We buy equipment for a group of public hospitals and care homes, where night staff now disinfect wards and corridors by hand.
We want a self-driving robot that treats the air with dry disinfectant mist and surfaces with UV-C light.

1. Supply 1,000 a year under one tender. Price counts heavily: we want a middle-priced product, neither the cheapest nor a showpiece.
2. It turns on the spot in a 700 mm aisle, is at most 560 mm wide and 1,500 mm tall, and weighs at most 80 kg when full.
3. It drives at 0.8 m/s, climbs 3 degree ramps and crosses 12 mm door sills. With its power cut it stops within 0.5 m on the level and holds on the ramp.
4. It bears 11 kg of liquid and takes at least 9 litres at a filling, through an opening no higher than 700 mm. Leaks and overfilling must not reach the electrics.
5. It gives up to 1.3 litres of mist an hour, all round, from above 1.2 m.
6. It has at least 120 W of UV-C lamps, shining all round at bed and table height (0.65 to 0.85 m). They go out without software when a person comes near from any side.
7. It works 4 hours on a charge at a mean draw of 150 W, from 48 V. It charges itself at our docks: two fixed pads 25 mm square, 40 mm between centres, 114 mm above the floor, 30 mm proud.
8. A touch of 25 N at shin height, in front or behind, stops it. A 40 N push at 1.2 m must not tip it.
9. One person can push it aside with 40 N when it is stopped or switched off.
10. Our technicians change lamps and battery with hand tools.
11. The maker does its own assembly, machining and testing, and has suppliers for pressings, forgings, castings, extrusions, sheet metal, tube, mouldings in plastic and rubber, composites, printed parts, springs, coating, electronics and catalogue components.

**Design reasoning**

**What the aisle, the sill and the push ask**

I budget 60 kg empty and 11 kg of liquid: 71 kg, or 697 N. On a 3 degree ramp the weight pulls back with 697 × sin 3° = 36 N, and accelerating at 0.5 m/s² takes another 36 N. The sill is harder, since small wheels meet it at a steep angle. The 40 N push at 1.2 m is a tipping moment of 48 N m.

The plan is round. A 500 × 400 rectangle sweeps 640 mm as it turns and leaves 30 mm a side in the aisle; a round base, 566 mm over the strips on its skin, leaves 67 mm. Two driven wheels on the middle line turn it on the spot, with two pairs of castors before and behind.

Heavy things go low. The battery hangs between the wheels and the tank stands in a cone above the base, its middle 358 mm up. Beside the lamps, near 780 mm, the same 11 kg would raise the full robot's centre of mass by 65 mm. Lamps fill the column, and the mist leaves from the cap.

**Getting over the sill**

Six points of support on a rigid frame don't work: when a sill lifts one castor pair by 12 mm, the axle line rises 6 mm and the tyres hang free. So each wheel sits on a trailing steel arm with a coil-over damper, and can rise 15 mm and drop 8.6 mm.

The spring has 2.5 mm wire, is 26 mm outside and has seven active coils, which gives 4.38 N/mm. At ride height it is 20.2 mm short of its free length: 88.5 N. The arm's leverage of 1.54 makes that 136 N at the tyre, and the wheel unit's own weight adds about 45 N. Two tyres therefore carry about 362 N and the castors 335 N. Stiffer springs would give more grip but leave too little on the castors to steady a tall body.

A 60 mm castor wheel at a 12 mm step needs 1.33 times its load: 1.33 × 168 = 223 N for one pair. With a grip of 0.8 the tyres can pull 290 N. The sill's 223 N ask 9.6 N m of each 173 mm wheel, against the motor's 18 N m peak. The ramp takes (36 + 36) × 0.0865 / 2 = 3.1 N m before rolling resistance, against 6 N m rated.

I choose direct-drive hub motors. Between the battery box, 80 mm from the centre line, and the arm's inner face at 135 mm there are 55 mm, and a gearmotor of about 100 mm doesn't fit. Each hub runs on two 6003 bearings on a fixed hollow C45 axle. With the arm fully risen I estimate 340 N on the tyre; 34.7 mm out from the axle's flats that is 12 N m. Sliding sideways at a grip of 0.8 adds 340 × 0.8 × 0.0865 = 24 N m, and together they give about 95 MPa there, which the notch at the flats' ends may double, against a yield of 305 for C45.

A spring-applied 3 N m brake sits inside each hub. Both give 69 N at the floor: more than the ramp's 36 N, and enough to take up 23 J from 0.8 m/s in 0.33 m.

**A skin that feels**

A bumper ring alone would lie 6 mm inside the widest shell and miss a wall. So ring, tub and collar float together as one drum, 8 mm each way along the direction of travel. Two 3 N/mm springs centre it, and a flag breaks a light barrier after 2 mm: 2 × 6 N plus about 5 N of friction is 17 N. Lidar, sonars and a waist camera slow the robot to 0.1 m/s near anything, for 8 mm of stroke can't absorb full speed. The charging contacts ride on the drum, whose springs press them on your fixed pads. Their faces lie 15 mm inside the widest skin.

**Mist and light**

Atomising discs want a shallow, constant depth, and the tank's level changes by some 200 mm. So a small pump lifts liquid into a pool with a standpipe, over three 0.5 L/h discs. A blower drives the fog up a 50 mm pipe to six nozzles. The pool stands about 16 mm above the filler's lip, so that overfilling spills outside. The tank stands in a ribbed tray, whose hose leads leaks past the electrics to the floor.

Four 36 W twin-tube lamps stand in bright aluminium troughs at 90 degree spacing. Four radar sensors, one over each, carry the coil current of the lamps' relay through their contacts: a person they detect or a broken lead puts the lamps out.

**Making a thousand a year**

The shells are injection moulded, mostly in ABS at 3.5 mm. Vacuum forming needs cheaper tools, but can't make the 1.65 mm lap lips, bosses and lugs that join them. Moulding asks for draft, rounded inside corners and slides or drilling for holes across the pull. The lamp column is ASA, which bears sunlight; under UV-C it is to be tested. The tank is rotationally moulded HDPE, in one piece with its necks.

Plates are laser-cut steel, 6 mm in the base, 4 mm at the waist and 2.5 mm at the head, joined by sawn 20 × 20 aluminium profile and, across the lidar's slot, by four steel pillars. Hubs and covers are gravity die-cast A356, then turned where bearings and magnets sit. Motors, brakes, dampers, castors, lidar, cameras, computer, driver, lamps and ballasts are bought.

**Wiring, assembly and service**

A 48 V, 18 Ah pack feeds a fuse block, and from there a contactor for drives, lamps and mist, and a separate converter for the computers. The stop button opens the contactor's coil and takes away the driver's enable, so the brakes close while the computers stay on. Motor, encoder and brake leads leave through the hollow axles, with loops for the arms' swing. Seven cables leave the base through a sleeve, whose rim stands 20 mm above the tank's deck as a dam, and climb past the tank.

Assembly runs upward: floor plate, castors and wheel units, electronics, drum, tank, column frame, cone, lamps, panels and head. The head's leads have loops, so that it lifts off before it is unplugged. The battery then goes in from below on four screws, and the rear tub comes last. For a lamp, one takes out two guard rods and a strap.

**Check against the brief**

The model that follows still lacks the changes to the UV-C cut-out, and they hold up its release. It also lacks the floats' wider spacing, the brakes' hand release and the lifting stand.

- Size: met. 550 × 1,350 mm; 581 mm is the turning circle over the strips, with the drum pushed aside to its stop. They are within 560, 1,500 and 700.
- Mass: to be weighed. The budget is 71 kg full, with the wide base's floor plate in it, against 80.
- Speed and ramp: ramp met, at 4.0 N m with rolling drag against 6. Speed asks 88 rpm, which the motor's rating lacks: its maker must confirm it.
- Sill: to be tested. It holds forwards only: in reverse the arms' reaction lightens the tyres, and I expect about 5 mm, so the controller turns the robot round first.
- Stopping and holding: holding met, 69 N against 36. Stopping takes 0.33 m of 0.5, which leaves 0.2 s for the brakes' delay; to be tested.
- Liquid: height met, 604 mm at the filler's seat against 700. Volume isn't shown: "full" sounds at 10.4 litres, "low" leaves about 1 and the pool returns 0.4, so a filling takes about 9.0 against 9; the floats must stand further apart. The 11 kg stress the tank's 6 mm steel deck by at most about 12 MPa of 235. Leak paths to be tested: the tray catches what tank and drain lose, but the pump and its hoses share the waist plate with the atomiser's driver. That driver is therefore potted, with sealed plugs. Overfilling runs down past the switches and charging socket, which must be sealed if tests wet them.
- Mist: 1.5 L/h by the discs' rating, from 1,326 mm; output at the nozzles to be tested.
- UV-C: 144 W against 120, from 575 to 948 mm up, through four windows open 60 degrees to either side: met. The cut-out misses, and once changed is to be tested: the relay needs no software, but the radars' own firmware judges the echoes, and a person who keeps quite still is the hardest case. Infrared motion detectors without firmware, set in the skin, must break the coil too, with lamps lit only at standstill, and a key switch must keep them off until staff have cleared the room, and again after every cut-out. The key must act after a delay, for whoever turns it stands within the detectors' reach and has to leave first. Still to be worked out are the detectors' places in the skin, and a latch that they can't trip while the robot drives with its lamps out.
- Running time: met at the stated mean. 864 Wh less a tenth in reserve, over 150 W, is 5.2 hours; with a fifth of the capacity lost, 864 × 0.8 × 0.9 / 150 is still 4.1. A 15 Ah pack would give 4.3 hours when new, but 3.9 once it has lost a tenth. The 18 Ah ask for denser cells, since the case already fills the battery box; their fit and their aged capacity are to be checked. With lamps and mist both on, up to about 300 W, it is only 2.6 hours when new.
- Docking: contacts 40 mm apart and 114 mm up, as your pads: met; pressing to be tested.
- Touch: 17 N straight ahead or behind, and about 23 N at 30 degrees, with the friction that the side load adds in the guides. Further round the sides the drum alone misses the 25 N, because it slides one way only. So four switching strips, bought to trip at 15 N, cover the slanting quarters of its skin, front and rear, from 25 to 75 degrees. Each reports through the sonar beside it. Square to the side you ask for none, and the robot never drives that way. To be tested.
- Tipping: to be tested. Empty and pushed forwards or back, with the near castors trailing inward, it leans about 3 degrees until the tyres reach the end of their drop. The centre of mass, by estimate 322 mm up, then lies about 127 mm inside the castors' line: 589 N × 0.127 m = 75 N m against 48. That is why the castors stand 167 mm fore and aft, under a 550 mm base: 25 mm further in, under a 500 mm one, they would leave 589 × 0.102 = 60 N m, too little beside patients. The far castors already lift at about 32 N m, and at about 20 when it is pushed sideways, so the tower leans before it resists. Sideways, once the far tyre hangs, near castors and tyre give 589 × 0.076 + 215 × 0.104 = 67 N m. The lean stays open: we must ask you whether it will do beside patients, for springs soft enough to prevent it would leave the tyres too little grip for the sill. A sudden push is to be tested too.
- Pushing aside: I expect 20 N, to be measured, with the brakes released by a switch at the back, which works with the main switch off. The robot shuts down with a tenth of its charge left: 86 Wh while the pack is new, which at 12 W keep the brakes lifted for 7 hours. With a pack run down beyond that it misses, for the brakes alone hold 69 N, until the charging adapter feeds them. The brakes need a hand release.
- Lamps and battery: lamps met, with a pin and a hex key. The battery needs the robot raised. It can topple off blocks, so we must supply a lifting stand that holds it upright, which isn't in the model yet.
- Price: not costed; quotes must be in before we tender.

design.py (build123d, millimetres) builds the pieces and their assembly, and ends with product, the parts list, where each made piece names the folder of its shop programs. Its other words: bodies: what moves as one, the first standing still; joins: how the copies of a body hold; joints: a tree, each at 0 in the pose drawn; stops: copies that meet at the end of a range; loops: pins that close a linkage; rolls: how it runs on the floor; springs: their two ends; cables: drawn only; order: each copy with the way it comes from, and how far; show: about six seconds of the product at work; along: threaded on before the wire is fixed; carries: the load of its use; yearly: how many are made in a year; spec: the ratings, loads, sizes and flows of such a product; drives: what moves each axis; tools: tool points with their payload. Part 1 of 5:

FILE: design.py
"""Disinfection robot: a round two-wheel base, a tank in its cone, four UV-C lamps in its column and six mist nozzles in its cap."""

import math

from build123d import *


# ---------------------------------------------------------------- shells
# An outline is a list of corners (radius, height, blend radius), from the bottom up.
WALL = 3.5
INSIDE_R = WALL / 2  # where two walls of a shell meet
SHUT_OFF = 5  # lean of the faces on which a mould's halves meet
LIP, LAP, LAP_PLAY = 1.65, 3, 0.2  # lap joint between two shells
BASE_R, COLUMN_R, WAIST_R = 275, 200, 169

SKIRT_Z, SKIRT_TOP, SKIRT_WALL = 32, 56, 3
SKIRT = [(249.5, SKIRT_Z), (254, SKIRT_Z), (261, SKIRT_TOP)]
SKIRT_SCREW_R, SKIRT_SCREWS, SKIRT_RELIEF_R, SKIRT_RELIEF_Y = 237, 6, 251.5, 92
LENS_ANGLE, LENS_W, LENS_Z = 46, 104, 37

BUMPER_Z, BUMPER_TOP, BUMPER_WALL = 57, 82, 3
BUMPER = [(269, BUMPER_Z), (268.7, 63, 15), (264, BUMPER_TOP, 2), (258, BUMPER_TOP)]
# The bumper carries tub and collar, so that the whole drum floats and the robot's widest skin feels a touch: 17 N trip a light barrier.
# It slides along y alone, for a round base on two wheels moves into things no other way.
# Lidar, sonars and the waist camera, which sees the floor from 0.7 m ahead, slow the robot to 0.1 m/s near anything.
# From that speed it stops in 3.5 of the 6 that are left of the stroke, before a wall reaches the cone.
BUMPER_TRAVEL, BUMPER_TRIP, TONGUE_Y, FLAG_W, FLAG_L, FLAG_H = 8, 2, 211, 2.5, 9, 17
GUIDE_X, GUIDE_Y, GUIDE_D, GUIDE_HOLE, GUIDE_WASHER_T, GUIDE_PLAY = 72, 228, 8, 6.3, 1.6, 0.4
GUIDE_SLOT_W, FREE_SLOT_W = GUIDE_D + 0.4, GUIDE_D + 1.4  # one side's slots guide; the other's let the plastic grow and shrink on the steel floor
TUB_SCREW_X, TUB_SCREW_ACCESS, EAR_W = 40, 9, 15

TUB_Z, SEAM_Z, SEAM_GAP = 83, 154, 0.5
TUB_TOP = SEAM_Z - SEAM_GAP
TUB = [(259, TUB_Z), (265, TUB_Z, 2), (270.5, 127, 3), (274.3, 131, 4), (BASE_R, TUB_TOP)]
TAB_ANGLE, TAB_Z, TAB_TOP, TAB_L, TAB_T, TUB_BOSS_H = 92, 105, 115, 17, 5, 8  # the tub parts at its sides
DOCK_Y, DOCK_TOP, DOCK_Z, DOCK_LEAN = 254, 142, 114, 1  # flat for the charging contacts
CONTACT_X, SWITCH_X, CHARGE_SOCKET_X = 20, 67, -43  # the main switch on the left, the brake release on the right

DECK_TOP, SLOT_Z, COLLAR_BORE_R = 186, 202, 239
COLLAR = [(BASE_R, SEAM_Z), (274.5, 196, 5), (269, SLOT_Z - 1, 5), (251, SLOT_Z, 2), (250, DECK_TOP + WALL, INSIDE_R), (COLLAR_BORE_R, DECK_TOP + WALL)]  # its top sheds drips outward
COLLAR_SCREW, COLLAR_PILLAR_H = (212, 122), 100  # it stands on four pillars on the bumper
SONAR_Z, SONAR_D, SONAR_HOLE, SONAR_PITCH = 177, 16, 16.2, 26
SONAR_ANGLES = (-40, 0, 40, 150, 210)  # from the front
STRIP_ANGLES, STRIP_SPAN, STRIP_Z, STRIP_H, STRIP_T = (50, 130, 230, 310), 50, 161, 10, 8  # switching strips feel a touch on the slanting quarters, where the drum hardly slides
STRIP_SONARS, STRIP_LEAD_TURN, STRIP_LEAD_HOLE = ((0, -1), (2, 1), (3, -1), (4, 1)), 14, 4  # each strip's lead runs to the free end of the sonar beside it

DISC_R, DISC_WALL, DISC_Z, DISC_FOOT_R, UPSTAND_H, SLEEVE_DRAFT = 255, 3, SLOT_Z + 1.5, 204, 2.5, 1.2  # it stands on the deck, and the collar slides under its brim
DISC_TOP = DISC_Z + DISC_WALL
DISC = [(0, DISC_Z), (DISC_FOOT_R - 2.3, DISC_Z), (DISC_FOOT_R - 2, DECK_TOP), (DISC_FOOT_R - 0.3, DECK_TOP), (DISC_FOOT_R, DISC_Z),
        (DISC_R, DISC_Z), (DISC_R, DISC_TOP - 1), (DISC_R - 1, DISC_TOP), (0, DISC_TOP)]

CONE_Z, WAIST_Z, WAIST_BORE_R, CONE_WALL = 232, 482, 150, 3.8
CONE = [(262, CONE_Z), (238, 262, 200), (174.5, 410, 300), (WAIST_R, WAIST_Z, 1), (WAIST_BORE_R, WAIST_Z)]  # its foot drips on the collar, outside the light disc
WAIST_SCREW_R, WAIST_SCREWS = 157, 6
BOW_Z = 452
BOW_KNOT = [(-12, -16, 7), (12, -16, 7), (12, 16, 7), (-12, 16, 7)]
BOW_WING = [(19, -9, 7), (46, -17, 25), (66, -15, 13), (66, 15, 13), (46, 17, 25), (19, 9, 7)]
PANE_T, PANE_SET = 2, 0.4  # thickness of the window panes
DRAIN_Z, DRAIN_PORT_D = 260, 34  # the drain hose's coupling goes in here

RING_Z, COLUMN_Z, COLUMN_TOP = 518, 524, 1032
SHOULDER = [(WAIST_BORE_R, WAIST_Z), (WAIST_R, WAIST_Z, 0), (171, 494, 14), (198.5, 514, 5), (199.5, RING_Z)]
LAMP_ANGLES = (45, 135, 225, 315)
FLAT_R, FLAT_Z, FLAT_TOP, LEDGE_SLOPE, LEDGE_BLEND = 172, 555, 1011, 15, 12
WINDOW_W, WINDOW_Z, WINDOW_TOP, WINDOW_CORNER = 108, 565, 1001, 6
PANEL_DRAFT, PANEL_LUG_X, PANEL_LUG_Y, PANEL_LUG_T = 2, 28, 180, 3
FILLER_Y, FILLER_Z, FILLER_D = 166, 604, 38  # the filler's seat in the rear niche
FILLER_BORE, FILLER_SCREW_R, FILLER_FLANGE_R, FILLER_FLANGE_T, FILLER_SEAL_T, FILLER_SEAL_GAP, FILLER_PLUG_L = 32, 25.5, 30, 6, 2, 1.5, 14
VENT_Y, VENT_Z, VENT_W, VENT_PITCH, VENTS = 194, 850, 64, 12, 9

HEAD_Z, CROWN_Z = 1048, 1217
GUTTER_R, GUTTER_Z, DAM_R, DAM_H = 140, 1215, 50, 5  # the crown's gutter runs out at front and back, and a dam rings the neck's board
HEAD = [(COLUMN_R, HEAD_Z), (198, 1201, 8), (171, 1222, 12), (GUTTER_R, GUTTER_Z, 30), (112, CROWN_Z, 30), (0, CROWN_Z)]
SCOOP = [(-210, 1052), (-152, 1061, 12), (-127, 1176, 60), (-104, 1230)]  # (y, z)
REAR_LEAN, REAR_Y, REAR_Z = 15, 160, 1130  # flat for the stop button and speaker
STOP_X, SPEAKER_X = 45, -45
SCREEN_W, SCREEN_H, SCREEN_TILT, SCREEN_Y, SCREEN_Z = 190, 114, 18, -152, 1144
POD = [(-150, 55), (-103, 0, 14), (103, 0, 14), (150, 55)]  # (x, depth behind the screen)
SCREEN_HOLE_W, SCREEN_HOLE_H = 166, 100
SCREEN_GASKET_T, SCREEN_GAP = 3, 2
EYE_Z, EYE_D, EYES_X = 1068, 12, (-28, 3, 28)
HEAD_SCREW_Z, HEAD_SCREW_ANGLES = 1060, (105, 180, 255)

NECK_R, NECK_TOP, NECK_WALL = 48, 1250, 2.5
NECK = [(108, CROWN_Z), (107.9, 1220.5, 2), (NECK_R + 0.3, 1229, 2), (NECK_R - 0.3, NECK_TOP)]
CAP_SCREW_R, CAP_SCREW_HOLE = 35, 3.9
CAP_WALL, BAND_Z, BAND_TOP, TOP_Z = 3.5, 1277, 1301, 1350
RISER_D, RISER_WALL, RISER_TOP, SPIGOT_Z, SPIGOT_LEAD = 50, 2, 1165, 1170, 6  # 50 mm pipe
CAP_DISH = [(RISER_D / 2 - 2, SPIGOT_Z), (RISER_D / 2 - 0.4, SPIGOT_Z + SPIGOT_LEAD), (RISER_D / 2 + 0.3, NECK_TOP, 1), (NECK_R + 2, NECK_TOP, 10), (114, 1259, 120), (148, 1273, 4), (149, BAND_Z)]
CAP_BAND = [(149, BAND_Z), (147.5, BAND_TOP)]
CAP_DOME = [(147.5, BAND_TOP), (146.5, 1316, 16), (104, 1342, 90), (45, TOP_Z, 500), (0, TOP_Z)]
DOME_SEAM_R, DOME_SEAM_W, DOME_SEAM_DEPTH = 98, 1, 0.6
NOZZLES, NOZZLE_R, NOZZLE_Z, NOZZLE_TILT, NOZZLE_TAIL_D = 6, 124, 1326, 31, 16

# ---------------------------------------------------------------- frame
FLOOR_Z, FLOOR_T, FLOOR_R = 70, 6, 251
FLOOR_TOP = FLOOR_Z + FLOOR_T
DECK_T, DECK_R = 6, 205
DECK_Z = DECK_TOP - DECK_T
PILLAR_H, PLATE_T = 50, 4
TANK_DECK_Z, TANK_DECK_R = DECK_TOP + PILLAR_H, 238
TANK_DECK_TOP = TANK_DECK_Z + DECK_T
WAIST_PLATE_TOP, WAIST_PLATE_R = WAIST_Z - CONE_WALL, 163
WAIST_PLATE_Z = WAIST_PLATE_TOP - PLATE_T
HEAD_PLATE_Z, HEAD_PLATE_T, HEAD_PLATE_R, HEAD_FLAT_R, HEAD_TAB_R, HEAD_TAB_W = 1021, 2.5, 189, 179, 195.8, 16
HEAD_PLATE_TOP = HEAD_PLATE_Z + HEAD_PLATE_T
PROFILE, PROFILE_CORE, PROFILE_THREAD_L, PROFILE_LIP = 20, 5, 16, 1.6  # 20 x 20 profile with slot 6
POST_XY, TANK_POST_R, UPRIGHT_R = 135, 151, 116
SPRING_PIN_D, SPRING_PIN_L, SPRING_PIN_WALL, DOWEL_XY, DOWEL_DEPTH, DOWEL_HOLE = 2, 16, 0.4, 7.5, 13, 2.1  # ISO 8752
BAY_X, BAY_FRONT, BAY_REAR, BAY_Y, ARCH_Y, POST_COUNTERSINK = 108, -80, 78, 92, 46, 13.6  # the wheels' room in floor plate and deck
TRUNK_AT, TRUNK_D, TRUNK_HOLE, TRUNK_DAM_TOP = (60, 155), 40, 45, TANK_DECK_TOP + 20
TRUNK_CABLES, MIST_CABLES = (5.5, 3.5, 3.5, 3.5, 4, 3.5), {"atomiser": 4, "pump": 3, "blower": 2.5, "float": 2.5}
TRUNK_ANGLE, TRUNK_R, WAIST_SLOT, WAIST_PITCH = 159, 142, (44, 10), 6
TRUNK_SLOT_AT, TRUNK_SLOT, TRUNK_PITCH = (41, 104), (46, 16), 5.2
MIST_SLOT_AT, MIST_SLOT, LEAD_HOLE, RISER_HOLE = (66, -16), (64, 16), 14, 56

# ---------------------------------------------------------------- running gear
WHEEL_D, TYRE_W, TRACK = 173, 45, 380
AXLE_Z = WHEEL_D / 2
RIM_D, MAGNET_D, MAGNET_BORE, MAGNET_W, STATOR_D = 146, 132, 118, 26, 117
RIM_Z, HUB_SCREW_R, HUB_SCREWS = -18.5, 69.5, 6
COVER_REBATE_R, COVER_REBATE_DEPTH = 66, 2  # sinks the hub screws' heads, which turn past the damper's lower pin
BEARING_BORE, BEARING_D, BEARING_W = 17, 35, 10  # 6003-2RS
INNER_BEARING_Z, OUTER_BEARING_Z, BOSS_D = -23, 8, 42
SEAL_D, SEAL_W, SEAL_Z = 30, 7, -32  # shaft seal 17 x 30 x 7
AXLE_END, AXLE_TIP, AXLE_BORE, AXLE_FLATS, AXLE_COLLAR_D, STATOR_BORE = -63, 17.5, 9, 14, 22, 20
WIRE_SLOT_W, WIRE_SLOT_L, WIRE_SLOT_Z = 8.5, 10, -6
WAVE_WASHER_D, WAVE_WASHER_BORE, WAVE_WASHER_T, WAVE_WASHER_H = 22, 17.2, 0.25, 0.9
ENCODER_GAP = 1.2  # the ring stays clear of the read head when a side load presses the wave washer flat
WEB_Z, WEB_TOP, STATOR_POCKET_R = -2, 1, 38
BRAKE_D, BRAKE_BORE, BRAKE_W, BRAKE_SCREW_R, BRAKE_LEAD_AT = 75, 45, 16, 30, (15, -26)
BRAKE_DISC_Z, BRAKE_DISC_T, BRAKE_DISC_R, DOGS, DOG_W, DOG_R, DOG_Z = 12.2, 2.8, 33.5, 4, 6, 25, 11.5
ARM_X, ARM_W, ARM_RISE, ARM_DROP = 145, 20, 8.2, 4.7
FLATS_L, STATOR_FLATS = ARM_W + 0.6, 18
PIN_D, PIN_L, BUSH_D = 8, 30, 10
FORK_PIN_H, FORK_BASE, FORK_LEG, FORK_GAP, FORK_L, FORK_REACH, FORK_SCREW_Y = 22, 8, 3.7, 22.6, 32, 10, 10
FORK_DOWEL, FORK_DOWEL_D, FORK_DOWEL_L, FORK_DOWEL_WALL, FORK_DOWEL_HOLE = (8, 12), 3, 12, 0.6, 3.1  # two spring pins, ISO 8752, aim each wheel
FORK_DOWEL_DEPTH, FORK_WASHER_T = 6.5, 2
PIVOT = (-105, FLOOR_TOP + FORK_PIN_H)  # (y, z)
TAIL = (50, 46)
DAMPER_TOP = (70, DECK_Z - FORK_PIN_H)
CLAMP_SCREW_Y, CLAMP_T = 17, 10
DAMPER_BORE_TOP, DAMPER_SEAT, DAMPER_TUBE_END, DAMPER_ROD_D, PIN_WASHER_T = 11, 36, 60, 8, 3
# The ride springs keep over half of the full robot's weight on the tyres, with the wheel units' own, and still press at full droop; the rest steadies the tower on its castors.
RIDE_SPRING = {"wire": 2.5, "outer": 26, "active_coils": 7, "free_length": 76}
CASTOR_X, CASTOR_Y = 101, 167  # they swivel between the battery box's corners and the skirt
BUMPER_SPRING = {"wire": 1.1, "outer": 8.6, "active_coils": 10, "free_length": 35}  # 3 N/mm: the pair centres the drum to 1 against its 5 N of friction
SEAT_Y, SEAT_SCREW_X, SEAT_SCREW_Y, SEAT_WALL = 185, 12, 8, 2
BARRIER_X, BARRIER_T, BARRIER_SLOT, BARRIER_TIP, BARRIER_L, BARRIER_SCREW = 100, 7, (5, 9), 2.4, 22, (9.5, -15.5)  # fork light barrier, from its beam
BARRIER_PILLAR_H = 8  # sets the beam at half the flag's height

# ---------------------------------------------------------------- battery and electronics
BOX_X, BOX_Y, BOX_Z, BOX_T, BOX_FLANGE_X, BOX_SCREW_Y = 80, 98, 34, 1.5, 101, 35
BATTERY, BATTERY_SOCKET, BATTERY_DATA, BATTERY_PAD = (156, 192, 80), (54, 82, 60.5), (54, 40, 60.5), (90, 150, 8)
TRAY_PILLAR_X, TRAY_PILLAR_Y, TRAY_PILLAR_H = 92, 65, 45
TRAY_Z, TRAY_T, TRAY_X, TRAY_FRONT, TRAY_REAR, TRAY_RIM = FLOOR_TOP + TRAY_PILLAR_H, 2, 106, -175, 114, 12
TRAY_TOP = TRAY_Z + TRAY_T
PAD_T, LUG, LUG_T, SOCKET_H = 8, 6, 2.5, 3
BOARD_T, BOARD_CORNER, BOARD_HOLE, BOARD_PILLAR_H = 1.6, 3, 3.2, 8
LIDAR_Y, LIDAR_D, LIDAR_BASE_H, LIDAR_H, LIDAR_PLATE_T, LIDAR_SCREW_R, LIDAR_PLATE_SCREW = -160, 76, 24, 47, 3, 28, (39, 33)
GLOW_RING_R, MARKER_ANGLE, MARKER_R, PRESENCE_R = 106, 50, 241, 168
CAMERA_Y, BRACKET_T, BRACKET_FOOT, BRACKET_SCREW = -141, 2, 23, (50, -126)
WAIST_LENSES_X, CAMERA_SCREWS = (-42, 0, 42), [(-30, 0), (30, 0)]
SCREEN_DEPTH, SCREEN_SCREW, SCREEN_CLAMP_T = 14, (60, 18), 1.5
NECK_BOARD_D, NECK_BOARD_BORE, NECK_PLUG_AT = 86, 54, (0, 36)

# Bought boxes: size, and the sockets on their faces. Each has a screw lug at either end.
UNITS = {
    "Converter": ((130, 46, 30), {"in": (65, -12, 20), "out": (-65, -12, 20)}),
    "Fuse block": ((56, 34, 30), {"battery": (28, 10, 20), "power": (-18, 2, 30), "release": (0, 2, 30), "logic": (18, 2, 30),
                                  "release switch": (-19.5, 17, 23), "charger": (-6.5, 17, 23), "contacts": (6.5, 17, 23), "main switch": (19.5, 17, 23)}),
    "Contactor": ((72, 34, 44), {"driver": (-27, 2, 44), "coil": (-9, 2, 44), "mist": (9, 2, 44), "in": (27, 2, 44)}),
    "Servo driver": ((150, 97, 31), {"right motor": (-75, -23, 20), "right encoder": (-75, -10, 20), "right brake": (-75, 10, 20), "power": (-75, 34, 20),
                                     "left motor": (75, -23, 20), "left brake": (75, -10, 20), "left encoder": (75, 10, 20), "CAN": (75, -37, 20), "release": (75, 22, 20), "enable": (75, 34, 20)}),
    "Computer": ((130, 86, 34), {"CAN": (65, 30, 20), "waist camera": (65, 13, 20), "head camera": (65, -13, 20), "screen": (65, -30, 20),
                                 "link": (-65, 30, 20), "power": (-65, 13, 20), "lidar": (-65, -32, 20)}),
    "Atomiser driver": ((96, 32, 44), {"supply": (0, 0, 44), "disc 1": (28, -16, 24), "level": (12, -16, 24), "disc 2": (-14, -16, 24), "disc 3": (-30, -16, 24)}),
    "Ballast": ((150, 38, 26), {"supply": (75, -10, 16), "lamp": (75, 10, 16)}),
    "Presence sensor": ((40, 20, 28), {"in": (10, 10, 18), "out": (-10, 10, 18)}),
}
# The maker's boards: size, screw holes from the middle, and where each plug stands.
CONTROL_BOARD = ((150, 80), (69, 34), {
    "supply": (-54, -32), "computer": (-37, -32), "link": (-19, -32), "right marker": (-2, -32), "front bumper": (14, -32), "front sonar": (32, -32), "left marker": (50, -32),
    "coil": (-52, 32), "rear sonar": (-36, 32), "rear bumper": (-18, 32), "glow": (0, 32), "head": (20, 32), "stop": (36, 32), "mist link": (53, 32), "battery": (62, 0), "enable": (62, -16)})
MIST_BOARD = ((150, 80), (69, 34), {
    "supply": (54, 32), "link": (36, 32), "neck": (20, 32), "float": (6, 32), "blower": (-8, 32), "pump": (-22, 32), "atomiser": (-38, 32), "presence": (-55, 32),
    "lamp 1": (-45, -32), "lamp 2": (45, -32), "lamp 3": (15, -32), "lamp 4": (-15, -32)})

# ---------------------------------------------------------------- tank and mist unit
THIN = 2.5  # wall of the polypropylene mouldings
DRIP_R, DRIP_H, DRIP_DRAFT, DRIP_LOBE_X, DRIP_LOBE_Y, DRIP_RIBS, DRIP_RIB_H = 139.5, 38, 1, 29, 204, 8, 4  # the lobe lies under the drain's joints
DRIP_PEG_SPOTS, DRIP_PEG_D, DRIP_PEG_H = [(-100, 0), (100, 0)], 6, 4
LEAK_AT, LEAK_HOSE_D, LEAK_HOSE_BORE, LEAK_HOLE, LEAK_NIPPLE_Z, LEAK_HOSE_END = (0, 148), 14, 10, 16, TANK_DECK_TOP - 24, 45  # leaks run to the floor
TANK_Z, TANK_TOP, TANK_WALL, TANK_CROWN = TANK_DECK_TOP + THIN + DRIP_RIB_H, WAIST_PLATE_Z - 6, 4, 5  # the floor falls to the rim, and so to the spout
TANK_MID = (TANK_Z + TANK_TOP) / 2
TANK = [(0, TANK_Z + TANK_CROWN), (20, TANK_Z + TANK_CROWN, 20), (105, TANK_Z, 20), (135, TANK_Z, 8), (135.5, DRAIN_Z),
        (131.5, TANK_TOP, 14), (62, TANK_TOP, 10), (52, TANK_TOP - 4, 10), (42, TANK_TOP, 10), (0, TANK_TOP)]
TANK_NECK_Y, TANK_NECK_TOP, GROMMET_D, DIP_BUNG_D, FLOAT_D, FLOAT_BUNG_D = 98, 505, 20, 16, 30, 25
WIDE_HOSE_D, WIDE_HOSE_BORE, SPOUT_D, SPOUT_BORE, SPOUT_END, SPOUT_GRIP, VALVE_D, VALVE_HOLE, VALVE_BARB = 26, 20, 20.4, 12, 163, 22, 22, 22.5, 14
DIP_AT, FLOAT_AT, TANK_PAD_R, TANK_PAD_D, TANK_PAD_T, TANK_PAD_ANGLES, SIDE_PAD_Z = (-30, -80), (-72, 42), 95, 30, 8, (25, 195, 305), 300
BOWL_X, BOWL_Z, BOWL_PILLAR_H, BOWL_FLANGE_R, BOWL_SCREW_R = 26, 572, 140, 75, 79
BOWL_TOP = WAIST_PLATE_TOP + BOWL_PILLAR_H + THIN
POOL_Z, STUB_Z, BLEED_D = BOWL_Z + 36, BOWL_Z - 40, 2  # the pool stands 16 above the filler's lip, so that no filling can drown the discs
GASKET_D, GASKET_BORE, GASKET_T, GASKET_GAP, LID_TOP, RISER_Z = 148.8, 128, 3, 2, 705, 730
LID_Z = BOWL_TOP + GASKET_GAP
BOWL = [(0, BOWL_Z), (63.5, BOWL_Z, 5), (65, BOWL_TOP - THIN, 1), (BOWL_FLANGE_R, BOWL_TOP - THIN)]
LID = [(BOWL_FLANGE_R, LID_Z + THIN), (65, LID_Z + THIN, 1), (63, LID_TOP, 5), (0, LID_TOP)]
PIEZO_R, PIEZO_D, BLOWER_X, BLOWER, BLOWER_H, BLOWER_SCREW, FEED_AT = 36, 20, 31, 40, 28, 16, (8, -42)
POOL_SWITCH_AT, POOL_SWITCH_D, POOL_SWITCH_TAIL = (42, 0), 10, 12
PUMP_AT, PUMP_SCREW_X, PUMP_PORTS_X, PUMP_PORT_TOP = (5, -118), 44, (17, 31), 50
HOSE_D, HOSE_BORE, HOSE_GRIP, DIP_TOP, SLEEVE_D, SLEEVE_L = 9, 6, 12, 502, RISER_D + 6, 40
SOCKET_GRIP, SOCKET_MOUTH, SOCKET_SEAL_Z, SOCKET_SEAL_W, SOCKET_SEAL_R = 25, 35, 22, 7, 28.5

# ---------------------------------------------------------------- lamps: x across the window, y up from its middle, z out from the upright
LAMP_MID = (WINDOW_Z + WINDOW_TOP) / 2
REFLECTOR_T, REFLECTOR_HALF = 1, 220
REFLECTOR = [(-58.5, 41.5), (-50, 12, 2), (-36, 0, 2), (36, 0, 2), (50, 12, 2), (58.5, 41.5)]
LAMP_OUT, LAMP_TOP, LAMP_L, TUBE_D, TUBE_PITCH = 17, 202, 410, 17.5, 20
LAMP_BASE = (43.6, 37, 23.6)  # 2G11 base
GUARD_D, GUARD_X, GUARD_OUT, GUARD_L, GUARD_THREAD_L, GUARD_PIN_D, GUARD_PIN_Z = 6, 17, 35, 448, 9, 2, 20
STRAP_Y, STRAP_W, STRAP_T, STRAP_SCREW_X = 174, 18, 2.5, 29
HOLDER_SCREW_Y, CRADLE_Y, HOLDER_LEAD_X, BALLAST_Z = 212, -180, 20, 830


# ---------------------------------------------------------------- twin-wheel castor, as sold: its king pin stands between the wheels
SWIVEL_CASTOR_PLATE_D = 60  # wheel diameter
SWIVEL_CASTOR_PLATE_W = 11  # tread width of one wheel
SWIVEL_CASTOR_PLATE_H = 70  # total height, floor to plate top
SWIVEL_CASTOR_PLATE_PL = 60  # plate length
SWIVEL_CASTOR_PLATE_PW = 60  # plate width
SWIVEL_CASTOR_PLATE_PT = 2  # plate thickness
SWIVEL_CASTOR_PLATE_HX = 48  # bolt holes apart, along the plate's length
SWIVEL_CASTOR_PLATE_HY = 48  # bolt holes apart, along its width
SWIVEL_CASTOR_PLATE_HOLE = 6.2  # bolt hole
SWIVEL_CASTOR_PLATE_OFF = 15  # axle behind the swivel axis
SWIVEL_CASTOR_PLATE_GAP = 14  # room between the wheels
SWIVEL_CASTOR_PLATE_AXLE = 8  # axle
SWIVEL_CASTOR_PLATE_PIN = 8  # king pin
SWIVEL_CASTOR_PLATE_PIN_L = 30  # its length under the plate
SWIVEL_CASTOR_PLATE_RACE = 32  # diameter of the swivel bearing
SWIVEL_CASTOR_PLATE_RH = 6  # height of the swivel bearing
SWIVEL_CASTOR_PLATE_RECESS = 2  # the wheel's disc lies in from the tread
SWIVEL_CASTOR_PLATE_PLAY = 0.2
SWIVEL_CASTOR_PLATE_CENTRE = (-SWIVEL_CASTOR_PLATE_OFF, SWIVEL_CASTOR_PLATE_D / 2 - SWIVEL_CASTOR_PLATE_H)  # the axle's (x, z)
SWIVEL_CASTOR_PLATE_HUBS = [Plane.XZ.location * Pos(SWIVEL_CASTOR_PLATE_CENTRE) * Rot(turn, 0, 0) * Pos(0, 0, SWIVEL_CASTOR_PLATE_GAP / 2) for turn in (0, 180)]  # the wheels' inner faces, looking outward


def make_swivel_castor_plate_plate():
    with BuildPart() as plate:
        with Locations((0, 0, -SWIVEL_CASTOR_PLATE_PT / 2)):
            Box(SWIVEL_CASTOR_PLATE_PL, SWIVEL_CASTOR_PLATE_PW, SWIVEL_CASTOR_PLATE_PT)
        fillet(plate.edges().filter_by(Axis.Z), 2.5 * SWIVEL_CASTOR_PLATE_PT)
        with GridLocations(SWIVEL_CASTOR_PLATE_HX, SWIVEL_CASTOR_PLATE_HY, 2, 2):
            Hole(SWIVEL_CASTOR_PLATE_HOLE / 2)
        with Locations((0, 0, -SWIVEL_CASTOR_PLATE_PT)):  # upper ball race and king pin
            Cylinder(SWIVEL_CASTOR_PLATE_RACE / 2, SWIVEL_CASTOR_PLATE_RH / 2, align=DOWN)
            Cylinder(SWIVEL_CASTOR_PLATE_PIN / 2, SWIVEL_CASTOR_PLATE_PIN_L, align=DOWN)
    return plate.part


def make_swivel_castor_plate_fork():
    top = -SWIVEL_CASTOR_PLATE_PT - SWIVEL_CASTOR_PLATE_RH
    with BuildPart() as fork:
        with BuildSketch(Plane.XZ):  # one leg, between the wheels
            with Locations(SWIVEL_CASTOR_PLATE_CENTRE):
                Circle(1.25 * SWIVEL_CASTOR_PLATE_AXLE)
            with Locations((0, top)):
                Rectangle(2 * SWIVEL_CASTOR_PLATE_PIN, SWIVEL_CASTOR_PLATE_PIN_L, align=(Align.CENTER, Align.MAX))
            make_hull()
        extrude(amount=SWIVEL_CASTOR_PLATE_GAP / 2 - SWIVEL_CASTOR_PLATE_PLAY, both=True)
        with Locations((0, 0, top)):  # lower ball race
            Cylinder(SWIVEL_CASTOR_PLATE_RACE / 2, SWIVEL_CASTOR_PLATE_RH / 2, align=UP)
        with Locations((0, 0, -SWIVEL_CASTOR_PLATE_PT)):
            Cylinder((SWIVEL_CASTOR_PLATE_PIN + SWIVEL_CASTOR_PLATE_PLAY) / 2, SWIVEL_CASTOR_PLATE_PIN_L + SWIVEL_CASTOR_PLATE_PLAY, align=DOWN, mode=Mode.SUBTRACT)
        with Locations(*[hub * Pos(0, 0, SWIVEL_CASTOR_PLATE_W) for hub in SWIVEL_CASTOR_PLATE_HUBS]):  # the axle, riveted over at both ends
            Cylinder(SWIVEL_CASTOR_PLATE_AXLE / 2, SWIVEL_CASTOR_PLATE_W + SWIVEL_CASTOR_PLATE_GAP / 2, align=DOWN)
            Cylinder(0.75 * SWIVEL_CASTOR_PLATE_AXLE, SWIVEL_CASTOR_PLATE_RECESS - SWIVEL_CASTOR_PLATE_PLAY, align=DOWN)
    return fork.part


def make_swivel_castor_plate_wheel():
    with BuildPart() as wheel:
        Cylinder(SWIVEL_CASTOR_PLATE_D / 2, SWIVEL_CASTOR_PLATE_W, align=UP)
        fillet(wheel.edges().filter_by(GeomType.CIRCLE), SWIVEL_CASTOR_PLATE_W / 3)
        with Locations((0, 0, SWIVEL_CASTOR_PLATE_W)):
            CounterBoreHole((SWIVEL_CASTOR_PLATE_AXLE + SWIVEL_CASTOR_PLATE_PLAY) / 2, 0.35 * SWIVEL_CASTOR_PLATE_D, SWIVEL_CASTOR_PLATE_RECESS)
    return wheel.part


# ---------------------------------------------------------------- hammer nut, as sold
SLOT_NUT_HAMMER_THREAD = 4  # thread diameter
SLOT_NUT_HAMMER_L = 10  # length of the hammer head, across the groove
SLOT_NUT_HAMMER_W = 5.8  # width of the head, which passes the opening
SLOT_NUT_HAMMER_B = 3.1  # thickness under the lips
SLOT_NUT_HAMMER_BEVEL = 1  # bevel at the head's lower ends
SLOT_NUT_HAMMER_RIB = 1.3  # height of the neck that stands in the opening


def make_slot_nut_hammer_nut():
    with BuildPart() as nut:
        with BuildSketch(Plane.YZ):
            with BuildLine():
                Polyline((-SLOT_NUT_HAMMER_L / 2, 0), (-SLOT_NUT_HAMMER_L / 2, SLOT_NUT_HAMMER_BEVEL - SLOT_NUT_HAMMER_B), (SLOT_NUT_HAMMER_BEVEL - SLOT_NUT_HAMMER_L / 2, -SLOT_NUT_HAMMER_B), (SLOT_NUT_HAMMER_L / 2 - SLOT_NUT_HAMMER_BEVEL, -SLOT_NUT_HAMMER_B), (SLOT_NUT_HAMMER_L / 2, SLOT_NUT_HAMMER_BEVEL - SLOT_NUT_HAMMER_B), (SLOT_NUT_HAMMER_L / 2, 0), close=True)
            make_face()
        extrude(amount=SLOT_NUT_HAMMER_W / 2, both=True)
        with BuildSketch() as plan:
            Rectangle(SLOT_NUT_HAMMER_W, SLOT_NUT_HAMMER_L)
            fillet([v for v in plan.vertices() if v.X * v.Y > 0], SLOT_NUT_HAMMER_W * 0.45)  # two corners are round, so that it can turn one way
        extrude(amount=-SLOT_NUT_HAMMER_B, mode=Mode.INTERSECT)
        with BuildSketch() as neck:
            Rectangle(SLOT_NUT_HAMMER_W, SLOT_NUT_HAMMER_W)
            fillet([v for v in neck.vertices() if v.X * v.Y > 0], SLOT_NUT_HAMMER_W * 0.45)  # the neck's other corners stop it at a quarter turn
        extrude(amount=SLOT_NUT_HAMMER_RIB)
        Cylinder(SLOT_NUT_HAMMER_THREAD / 2, 4 * SLOT_NUT_HAMMER_B, mode=Mode.SUBTRACT)
    return nut.part


# ---------------------------------------------------------------- stop button, as sold
EMERGENCY_STOP_D = 22  # threaded body in the hole
EMERGENCY_STOP_COLLAR = 29.5  # collar diameter
EMERGENCY_STOP_COLLAR_H = 11  # collar height
EMERGENCY_STOP_HEAD = 40  # mushroom head diameter
EMERGENCY_STOP_HEAD_H = 19  # head height
EMERGENCY_STOP_RISE = 39  # head's top above the panel, without a key
EMERGENCY_STOP_TRAVEL = 5  # travel to the latch
EMERGENCY_STOP_KEY_D = 0  # lock barrel in the head, 0 for twist release
EMERGENCY_STOP_PANEL = 2  # panel thickness that it is drawn for
EMERGENCY_STOP_MAX_PANEL = 5  # thickest panel
EMERGENCY_STOP_NUT = 29  # fixing ring diameter
EMERGENCY_STOP_NUT_H = 6  # fixing ring height
EMERGENCY_STOP_DEEP = 47  # depth behind the panel's front, without solder tabs
EMERGENCY_STOP_BLOCK_W = 10  # width of one contact block
EMERGENCY_STOP_BLOCK_L = 38  # length of the contact blocks
EMERGENCY_STOP_BLOCKS = 2  # contact blocks side by side
EMERGENCY_STOP_SCREW = 5.5  # head of a terminal screw, turned from behind (0: solder tabs)
EMERGENCY_STOP_TERM_W = 0  # solder tab's width (0: screw terminals)
EMERGENCY_STOP_TERM_T = 0  # solder tab's thickness
EMERGENCY_STOP_TERM_L = 0  # solder tab's length


def make_emergency_stop_body():
    with BuildPart() as body:
        Cylinder(EMERGENCY_STOP_COLLAR / 2, EMERGENCY_STOP_COLLAR_H, align=(Align.CENTER, Align.CENTER, Align.MIN))
        fillet(body.edges().group_by(Axis.Z)[-1], 1.2)
        Cylinder(EMERGENCY_STOP_D / 2, EMERGENCY_STOP_MAX_PANEL + EMERGENCY_STOP_NUT_H + 2, rotation=(180, 0, 0), align=(Align.CENTER, Align.CENTER, Align.MIN))
        with Locations((0, 0, EMERGENCY_STOP_COLLAR_H)):
            Cylinder(0.41 * EMERGENCY_STOP_D + 0.15, 2 * EMERGENCY_STOP_TRAVEL + 2, mode=Mode.SUBTRACT)  # the head's stem slides here
    return body.part


def make_emergency_stop_head():
    with BuildPart() as head:
        with Locations((0, 0, EMERGENCY_STOP_RISE - EMERGENCY_STOP_HEAD_H / 2)):
            Cylinder(EMERGENCY_STOP_HEAD / 2, EMERGENCY_STOP_HEAD_H)
        fillet(head.edges().group_by(Axis.Z)[-1], 0.5 * EMERGENCY_STOP_HEAD_H)
        fillet(head.edges().group_by(Axis.Z)[0], 1.5)
        with Locations((0, 0, EMERGENCY_STOP_COLLAR_H - 0.8)):
            Cylinder(0.41 * EMERGENCY_STOP_D, EMERGENCY_STOP_RISE - EMERGENCY_STOP_COLLAR_H - 2, align=(Align.CENTER, Align.CENTER, Align.MIN))
        if EMERGENCY_STOP_KEY_D:
            with Locations((0, 0, EMERGENCY_STOP_RISE - 1)):
                Cylinder(EMERGENCY_STOP_KEY_D / 2, 5, align=(Align.CENTER, Align.CENTER, Align.MIN))
            with Locations((0, 0, EMERGENCY_STOP_RISE + 4)):
                Box(2, 0.55 * EMERGENCY_STOP_KEY_D, 6, mode=Mode.SUBTRACT)  # keyway
        else:
            with BuildSketch(Plane.XY.offset(EMERGENCY_STOP_RISE)):  # arrows that show the way to turn
                for a in (0, 120, 240):
                    SlotArc(CenterArc((0, 0), 0.19 * EMERGENCY_STOP_HEAD, a, 60), 0.035 * EMERGENCY_STOP_HEAD)
                    with Locations(Location((0.19 * EMERGENCY_STOP_HEAD * math.cos(math.radians(a)), 0.19 * EMERGENCY_STOP_HEAD * math.sin(math.radians(a)), 0), (0, 0, a + 30))):
                        RegularPolygon(0.07 * EMERGENCY_STOP_HEAD, 3)
            extrude(amount=-0.7, mode=Mode.SUBTRACT)
    return head.part


def make_emergency_stop_nut():
    with BuildPart() as nut:
        with Locations((0, 0, -EMERGENCY_STOP_PANEL - EMERGENCY_STOP_NUT_H / 2)):
            Cylinder(EMERGENCY_STOP_NUT / 2, EMERGENCY_STOP_NUT_H)
            with PolarLocations(EMERGENCY_STOP_NUT / 2, 12):
                Cylinder(0.05 * EMERGENCY_STOP_NUT, EMERGENCY_STOP_NUT_H, mode=Mode.SUBTRACT)
            Cylinder(EMERGENCY_STOP_D / 2, EMERGENCY_STOP_NUT_H, mode=Mode.SUBTRACT)
    return nut.part


def make_emergency_stop_contacts():
    top = -EMERGENCY_STOP_MAX_PANEL - EMERGENCY_STOP_NUT_H - 2
    with BuildPart() as contacts:
        with Locations((0, 0, top - 3)):
            Box(EMERGENCY_STOP_COLLAR, EMERGENCY_STOP_COLLAR, 6)  # coupling on the body's end
        fillet(contacts.edges().filter_by(Axis.Z), 2)
        with Locations((0, 0, (top - 6 - EMERGENCY_STOP_DEEP) / 2)):
            with GridLocations(EMERGENCY_STOP_BLOCK_W, 0, EMERGENCY_STOP_BLOCKS, 1):
                Box(EMERGENCY_STOP_BLOCK_W - 0.3, EMERGENCY_STOP_BLOCK_L, EMERGENCY_STOP_DEEP + top - 6)
        if EMERGENCY_STOP_SCREW:
            with GridLocations(EMERGENCY_STOP_BLOCK_W, EMERGENCY_STOP_BLOCK_L, EMERGENCY_STOP_BLOCKS, 2):
                with Locations((0, 0, 8 - EMERGENCY_STOP_DEEP)):
                    Box(4.5, 12, 4.5, mode=Mode.SUBTRACT)  # the wire goes in at the block's end
            with GridLocations(EMERGENCY_STOP_BLOCK_W, EMERGENCY_STOP_BLOCK_L - 10, EMERGENCY_STOP_BLOCKS, 2):
                with Locations((0, 0, -EMERGENCY_STOP_DEEP)):
                    Cylinder(EMERGENCY_STOP_SCREW / 2 + 0.5, 6, mode=Mode.SUBTRACT)
                with Locations((0, 0, 2.2 - EMERGENCY_STOP_DEEP)):
                    Cylinder(EMERGENCY_STOP_SCREW / 2, 2.4)  # terminal screw, sunk
                with Locations((0, 0, 1 - EMERGENCY_STOP_DEEP)):
                    Box(EMERGENCY_STOP_SCREW, 1, 1.6, mode=Mode.SUBTRACT)
        else:
            with Locations((0, 0, -EMERGENCY_STOP_DEEP - EMERGENCY_STOP_TERM_L / 2)):
                with GridLocations(EMERGENCY_STOP_BLOCK_W, EMERGENCY_STOP_BLOCK_L - 1.6 * EMERGENCY_STOP_TERM_W, EMERGENCY_STOP_BLOCKS, 2):
                    Box(EMERGENCY_STOP_TERM_W, EMERGENCY_STOP_TERM_T, EMERGENCY_STOP_TERM_L)
    return contacts.part

# ---------------------------------------------------------------- sketches and stock shapes
UP = (Align.CENTER, Align.CENTER, Align.MIN)
DOWN = (Align.CENTER, Align.CENTER, Align.MAX)
CLINCH_HOLE = {3: 4.2, 4: 5.4}
CLEAR = {3: 3.4, 4: 4.5, 5: 5.5, 6: 6.6}  # clearance holes, ISO 273


def sin(degrees):
    return math.sin(math.radians(degrees))


def cos(degrees):
    return math.cos(math.radians(degrees))


def tan(degrees):
    return math.tan(math.radians(degrees))


def corners_of(x, y):
    return [(-x, -y), (x, -y), (x, y), (-x, y)]


def circle_of(radius, count, start=0, centre=(0, 0)):
    return [(centre[0] + radius * cos(start + k * 360 / count), centre[1] + radius * sin(start + k * 360 / count)) for k in range(count)]


def facing(angle, radius, z):
    """A plane on the round body, so many degrees from the front: its normal points outward, its y up."""
    return Plane((radius * sin(angle), -radius * cos(angle), z), (cos(angle), sin(angle), 0), (sin(angle), -cos(angle), 0))


def outline(corners):
    """A sketch through corners (x, y) or (x, y, blend radius)."""
    with BuildSketch() as sketch:
        Polygon(*[c[:2] for c in corners], align=None)
        for x, y, *blend in corners:
            if blend and blend[0] > 0:
                fillet(sketch.vertices().sort_by_distance((x, y, 0))[0], blend[0])
    return sketch.sketch


def inset(corners, depth, least=0.5):
    """The same run of corners, moved to its left by depth."""
    ways = [(Vector(b[:2]) - Vector(a[:2])).normalized() for a, b in zip(corners, corners[1:])]
    moved = []
    for corner, a, b in zip(corners, [ways[0], *ways], [*ways, ways[-1]]):
        spot = Vector(corner[:2]) + Vector(-a.Y - b.Y, a.X + b.X) * (depth / (1 + a.dot(b)))
        blend = max(corner[2] - math.copysign(1, a.cross(b).Z) * depth, least) if len(corner) > 2 else 0
        moved.append((spot.X, spot.Y, blend))
    return moved


def wall_line(corners, depth, least=0.5):
    """The inside of a shell's wall, with no blend under least: an upright end keeps its height, so that rims are flat."""
    line = inset(corners, depth, least)
    for end, near in ((0, 1), (-1, -2)):
        run, rise = (corners[near][k] - corners[end][k] for k in (0, 1))
        if abs(rise) > abs(run):
            line[end] = (line[end][0] + (corners[end][1] - line[end][1]) * run / rise, corners[end][1])
    return line


def turned(corners):
    with BuildPart() as body:
        revolve(Plane.XZ * outline(corners), Axis.Z)
    return body.part


def shell(corners, wall, least=0.5):
    return turned(corners + wall_line(corners, wall, least)[::-1])

def core(corners, depth=0):
    """The solid inside an outline, or inside its wall; a room runs on past its open foot by the length of its first stretch."""
    line = wall_line(corners, depth) if depth else list(corners)
    if depth and corners[0][1] != corners[1][1]:
        line[0] = (2 * line[0][0] - line[1][0], 2 * line[0][1] - line[1][1])
    return turned([(0, line[0][1]), *line] + [(0, line[-1][1])] * (line[-1][0] > 0.01))


def ring(inner, outer, z0, z1):
    return turned([(inner, z0), (outer, z0), (outer, z1), (inner, z1)])


def block(x0, x1, y0, y1, z0, z1):
    with BuildPart() as body:
        with Locations(((x0 + x1) / 2, (y0 + y1) / 2, z0)):
            Box(x1 - x0, y1 - y0, z1 - z0, align=UP)
    return body.part


def prism(plane, corners, start, end):
    with BuildPart() as body:
        extrude(plane.offset(start) * outline(corners), end - start, plane.z_dir)
    return body.part


def bores(spots, d, z0, z1, plane=Plane.XY, mode=Mode.SUBTRACT):
    """Round holes, or pins, in the part that is being built."""
    with Locations(*[plane.location * Pos(x, y, z0) for x, y in spots]):
        Cylinder(d / 2, z1 - z0, align=UP, mode=mode)


def pins(spots, d, z0, z1, plane=Plane.XY):
    bores(spots, d, z0, z1, plane, Mode.ADD)


def cut(*bodies):
    add(list(bodies), mode=Mode.SUBTRACT)


def creases(body, ridges):
    """A body's sharp edges, off its two flat ends: the ridges, or else the valleys."""
    solid, faces, found = body.solid(), {}, []
    for face in solid.faces():
        for edge in face.edges():
            faces.setdefault(edge, []).append(face)
    for edge, pair in faces.items():
        middle = edge @ 0.5
        a, b = pair[0].normal_at(middle), pair[-1].normal_at(middle)
        if a.get_angle(b) > 20 and max(abs(a.Z), abs(b.Z)) < cos(0.1) and solid.is_inside(middle + (a - b).normalized() * 0.05) != ridges:
            found.append(edge)
    return found


def blended(body, valleys=0, ridges=0, before_y=BASE_R):
    """The body with its valleys, then its ridges, rounded to these radii. A shell's inside corners are the valleys of its skin and the ridges of its hollow."""
    with BuildPart() as smooth:
        add(body)
        for radius, convex in ((valleys, False), (ridges, True)):
            if radius and (edges := [edge for edge in creases(smooth.part, convex) if edge.center().Y < before_y]):
                fillet(edges, radius)
    return smooth.part


def lap_lip(radius, z, way):
    """The inner half of a wall of that outer radius, standing on past its rim."""
    return ring(radius - WALL, radius - WALL + LIP, *sorted((z - way * 0.5, z + way * LAP)))


def lap_seat(radius, z, way):
    """The rebate that takes the lip."""
    return ring(radius - WALL - 2, radius - WALL + LIP + LAP_PLAY, *sorted((z - way, z + way * LAP)))


# ---------------------------------------------------------------- base shells
SKIRT_SPOTS = circle_of(SKIRT_SCREW_R, SKIRT_SCREWS, 30)
GUIDE_SPOTS = corners_of(GUIDE_X, GUIDE_Y)
TUB_SPOTS = corners_of(TUB_SCREW_X, GUIDE_Y)
COLLAR_SPOTS, COLLAR_PILLAR_Z = corners_of(*COLLAR_SCREW), DECK_TOP - COLLAR_PILLAR_H
WAIST_SPOTS = circle_of(WAIST_SCREW_R, WAIST_SCREWS)
CAP_SPOTS = circle_of(CAP_SCREW_R, 3, 30)
DOCK = Plane((0, DOCK_Y, DOCK_Z), (-1, 0, 0), (0, cos(DOCK_LEAN), -sin(DOCK_LEAN)))
DOCK_HOLES = [(-CONTACT_X, CLEAR[6]), (CONTACT_X, CLEAR[6]), (-SWITCH_X, 20.2), (SWITCH_X, 20.2), (CHARGE_SOCKET_X, 16.2)]
TUB_LEAN = math.degrees(math.atan2(TUB[2][0] - TUB[1][0], TUB[2][1] - TUB_Z))
TAB_PLANES = [Plane(facing(side * TAB_ANGLE, TUB[1][0] + (TAB_Z - TUB_Z) * tan(TUB_LEAN), TAB_Z).location * Rot(TUB_LEAN, 0, 0)) for side in (-1, 1)]
TAB_GAP, TAB_FOOT, COUNTERSINK = 0.1, TUB_Z + WALL + 1, 6.8
SONAR_HOLES = [Plane(facing(angle, BASE_R, SONAR_Z).location * Pos(side * SONAR_PITCH / 2, 0)) for angle in SONAR_ANGLES for side in (-1, 1)]
STRIP_LEADS = [facing(SONAR_ANGLES[k] + way * STRIP_LEAD_TURN, BASE_R, STRIP_Z) for k, way in STRIP_SONARS]


def make_skirt():
    with BuildPart() as skirt:
        add(shell(SKIRT, SKIRT_WALL))
        with BuildSketch(Plane.XY.offset(SKIRT_Z)):  # room for the dropped wheels
            Circle(SKIRT_RELIEF_R)
            Rectangle(2 * BASE_R, 2 * SKIRT_RELIEF_Y, mode=Mode.INTERSECT)
        extrude(amount=SKIRT_WALL, mode=Mode.SUBTRACT)
        with BuildSketch(Plane.XY.offset(SKIRT_Z)):  # lugs
            with PolarLocations(SKIRT_SCREW_R, SKIRT_SCREWS, 30):
                Circle(8)
                Rectangle(14, 16, align=(Align.MIN, Align.CENTER))
                Circle(CLEAR[4] / 2, mode=Mode.SUBTRACT)
        extrude(amount=SKIRT_WALL)
        for side in (-1, 1):
            cut(prism(facing(side * LENS_ANGLE, 0, LENS_Z), [(-LENS_W / 2, 0), (LENS_W / 2, 0), (LENS_W / 2 + 1, 25), (-LENS_W / 2 - 1, 25)], 200, BASE_R))
    return skirt.part


def skirt_r(depth, z):
    (r0, z0, *_), (r1, z1, *_) = wall_line(SKIRT[1:], depth)
    return r0 + (r1 - r0) * (z - z0) / (z1 - z0)


def make_marker_lens():
    half, front = LENS_W / 2 - 0.1, facing(0, 0, LENS_Z)
    with BuildPart() as ears:  # glued behind the skirt's wall
        add(shell(wall_line(SKIRT[1:], SKIRT_WALL + 0.1), 1.4))
        add(block(-half - 6, half + 6, -BASE_R, 0, LENS_Z + 2, SKIRT_TOP - 2), mode=Mode.INTERSECT)
        cut(block(2 - half, half - 2, -BASE_R, 0, SKIRT_Z, SKIRT_TOP))
    with BuildPart() as lens:
        add(turned([(skirt_r(0.2, LENS_Z), LENS_Z + 0.1), (skirt_r(0.2, SKIRT_TOP), SKIRT_TOP - 0.1), (skirt_r(SKIRT_WALL + 0.4, SKIRT_TOP), SKIRT_TOP), (skirt_r(SKIRT_WALL + 0.4, LENS_Z), LENS_Z)]))
        add(prism(front, [(-half, 0), (half, 0), (half + 1, 25), (-half - 1, 25)], 200, BASE_R), mode=Mode.INTERSECT)
        add(ears.part)
    return lens.part


def make_bumper():
    under = BUMPER_TOP - BUMPER_WALL
    with BuildPart() as bumper:
        add(shell(BUMPER, BUMPER_WALL))
        with BuildSketch(Plane.XY.offset(under)):  # two tongues with guide slots and spring pegs, and four ears
            Circle(BUMPER[-1][0] + 2)
            Rectangle(2 * BASE_R, 2 * TONGUE_Y, mode=Mode.SUBTRACT)
            with Locations((0, TONGUE_Y), (0, -TONGUE_Y)):
                RectangleRounded(5, 12, 1.5)
            for x, y in COLLAR_SPOTS:
                with Locations(Location((x, y), math.degrees(math.atan2(y, x)))):
                    Circle(EAR_W / 2)
                    Rectangle(BUMPER[-1][0] + 2 - math.hypot(x, y), EAR_W, align=(Align.MIN, Align.CENTER))
            for x, y in GUIDE_SPOTS:
                with Locations((x, y)):
                    SlotOverall(2 * BUMPER_TRAVEL + GUIDE_D, GUIDE_SLOT_W if x < 0 else FREE_SLOT_W, rotation=90, mode=Mode.SUBTRACT)
        extrude(amount=BUMPER_WALL)
        with BuildSketch(Plane.XY.offset(under)):  # flags for the light barriers
            with Locations((BARRIER_X, TONGUE_Y), (-BARRIER_X, -TONGUE_Y)):
                Rectangle(FLAG_W, 2 * FLAG_L)
        extrude(amount=FLAG_H, taper=1)
        for spots, top, bore in ((TUB_SPOTS, TUB_Z, CLEAR[4]), (COLLAR_SPOTS, COLLAR_PILLAR_Z, 5)):  # pads for the tub, bosses for the collar's pillars
            with Locations(*[(x, y, BUMPER_TOP) for x, y in spots]):
                Cone(5.2, 5, top - BUMPER_TOP, align=UP)
            bores(spots, bore, under, top)
    return bumper.part


def dock_recess(depth):
    foot = DOCK_Y - depth - (DOCK_Z - 70) * tan(DOCK_LEAN)
    top = DOCK_TOP + depth
    return prism(Plane.YZ, [(foot, 70), (300, 70), (300, top), (foot + (top - 70) * tan(DOCK_LEAN), top, 2 + depth)], -150, 150)


def tub_wall(depth, thickness, corners):
    """A stretch of the tub's sloping wall at each side, so far under its skin, within corners (y, z)."""
    with BuildPart() as wall:
        add(shell(wall_line([TUB[1][:2], TUB[2][:2]], depth), thickness))
        add(prism(Plane.YZ, corners, -BASE_R, BASE_R), mode=Mode.INTERSECT)
    return wall.part


def tub_hollow(way):
    """The room in a tub half, out into its wall, which it crosses aslant in the upright band; beyond the front half's seam it steps along the tabs' sloping faces."""
    slope, rim, band_z = [TUB[1][:2], TUB[2][:2]], BASE_R - 0.5, TUB[3][1]
    with BuildPart() as hollow:
        add(core([(TUB[1][0] - 1, TUB_Z + 1), wall_line(TUB[1:], 1)[1][:2], (rim - (TUB_TOP - band_z) * tan(SHUT_OFF), band_z), (rim, TUB_TOP)]))
        if way > 0:
            cut(dock_recess(1))
        else:
            for top, depth in ((TAB_TOP - 1, 0.05), (TAB_FOOT + 0.05, TAB_T - 0.05)):
                with BuildPart(mode=Mode.SUBTRACT):
                    add(block(-300, 300, -SEAM_GAP / 2, 300, TUB_Z, top))
                    cut(core(wall_line(slope, WALL + TAB_GAP + depth)))
    return hollow.part


def make_tub_half(way, drilled=True):
    """way: -1 for the front half, which has the two tabs, and 1 for the rear half with the docking face."""
    spots = [(x, y) for x, y in TUB_SPOTS if y * way > 0]
    with BuildPart() as lining:
        add(core(TUB))
        add(dock_recess(WALL), mode=Mode.INTERSECT)
    with BuildPart() as tub:
        add(shell(TUB, WALL))
        add(lining.part)
        with BuildSketch(Plane.XY.offset(TUB_Z)):  # lugs that stand on the bumper's tongue
            with Locations(*[(x, y + way * 20) for x, y in spots]):
                SlotCenterToCenter(40, 20, rotation=90)
            Circle(TUB[0][0] + 3, mode=Mode.INTERSECT)
        extrude(amount=BUMPER_WALL)
        cut(dock_recess(0), lap_seat(BASE_R, TUB_TOP, -1))
        add(block(-300, 300, *sorted((way * SEAM_GAP / 2, way * 300)), 0, SEAM_Z), mode=Mode.INTERSECT)
        with Locations(*[(x, y, TUB_Z + 1) for x, y in spots]):
            Cone(5.3, 5, TUB_BOSS_H - 1, align=UP)
        bores(spots, 5, TUB_Z, TUB_Z + TUB_BOSS_H)
        if way < 0:
            add(tub_wall(WALL - 1, TAB_T + TAB_GAP + 1, [(-6.5, TUB_Z), (-SEAM_GAP / 2, TUB_Z), (-SEAM_GAP / 2, TAB_TOP), (-4.5, TAB_TOP)]))
            add(tub_wall(WALL + TAB_GAP, TAB_T, [(-3, TAB_FOOT), (TAB_L + 1, TAB_FOOT), (TAB_L, TAB_TOP), (-3, TAB_TOP)]))
        for plane in TAB_PLANES if drilled else ():
            bores([(0, 0)], 4 if way < 0 else CLEAR[3], -WALL - TAB_T - 1, 1, plane)
            if way > 0:
                with Locations(plane.offset(1)):
                    Cone(1, COUNTERSINK / 2 + 1, COUNTERSINK / 2, rotation=(0, 0, 45), align=DOWN, mode=Mode.SUBTRACT)
        for x, d in DOCK_HOLES if drilled and way > 0 else ():
            bores([(-x, 0)], d, -8, 1, DOCK)
    return tub.part


def make_front_tub():
    return make_tub_half(-1)


def make_rear_tub():
    return make_tub_half(1)


def make_collar(drilled=True):
    with BuildPart() as collar:
        add(shell(COLLAR, WALL))
        add(lap_lip(BASE_R, SEAM_Z, -1))
        bores(COLLAR_SPOTS, CLEAR[4], DECK_TOP, DECK_TOP + WALL)
        for plane in SONAR_HOLES if drilled else ():
            bores([(0, 0)], SONAR_HOLE, -8, 1, plane)
        for plane in STRIP_LEADS if drilled else ():
            bores([(0, 0)], STRIP_LEAD_HOLE, -8, 1, plane)
    return collar.part


def make_switching_strip():
    """Lies on the collar's skin, drawn at the front."""
    low, high, face = STRIP_Z - STRIP_H / 2, STRIP_Z + STRIP_H / 2, BASE_R + STRIP_T
    x, y = 2 * BASE_R * sin(STRIP_SPAN / 2), -2 * BASE_R * cos(STRIP_SPAN / 2)
    with BuildPart() as strip:
        add(turned([(BASE_R - 2, low), (face, low, 3), (face, high, 3), (BASE_R - 2, high)]))
        cut(core(COLLAR[:2]))
        add(prism(Plane.XY, [(0, 0), (-x, y), (x, y)], low - 1, high + 1), mode=Mode.INTERSECT)
    return strip.part


def make_light_disc():
    """A roof over the base: every hole in it has a sleeve, and the harness's stands on through the tank deck as a dam."""
    with BuildPart() as disc:
        add(turned(DISC))
        cut(prism(Plane.YZ, [(-ARCH_Y - 0.5, DECK_TOP), (ARCH_Y + 0.5, DECK_TOP), (ARCH_Y, DISC_Z), (-ARCH_Y, DISC_Z)], -BASE_R, BASE_R))  # its foot is open over the tyres
        for spots, bore, top in ((POST_SPOTS, 13, TANK_DECK_Z), ([LEAK_AT], LEAK_HOSE_D, TANK_DECK_Z), ([TRUNK_AT], TRUNK_D, TRUNK_DAM_TOP),
                                 ([(0, LIDAR_Y)], LIDAR_D + 3, DISC_TOP + UPSTAND_H)):
            with Locations(*[(x, y, DISC_TOP) for x, y in spots]):
                Cone(bore / 2 + 2 + (top - DISC_TOP) * tan(SLEEVE_DRAFT), bore / 2 + 2, top - DISC_TOP, align=UP)
            with Locations(*[(x, y, DISC_Z) for x, y in spots]):
                Cone(bore / 2 + (top - DISC_Z) * tan(SLEEVE_DRAFT), bore / 2, top - DISC_Z, align=UP, mode=Mode.SUBTRACT)
    return disc.part


# ---------------------------------------------------------------- cone and column
def bow_tie(play, start, end, draft=0):
    """The three window panes at the waist, as prisms along y."""
    with BuildPart() as panes:
        with BuildSketch(facing(0, start, BOW_Z)):
            add(outline(BOW_WING))
            mirror(about=Plane.YZ)
            add(outline(BOW_KNOT))
            if play:
                offset(amount=-play)
        extrude(amount=end - start, taper=draft)
    return panes.part


def make_cone(drilled=True):
    with BuildPart() as cone:
        add(shell(CONE, CONE_WALL))
        cut(bow_tie(0, 140, 190))
        bores(WAIST_SPOTS, CLEAR[4], WAIST_PLATE_TOP, WAIST_Z)
        bores(TANK_POST_SPOTS, 13, WAIST_PLATE_TOP, WAIST_Z)  # round the posts' screw heads
        if drilled:
            bores([(0, 0)], DRAIN_PORT_D, 215, BASE_R, facing(180, 0, DRAIN_Z))
    return cone.part
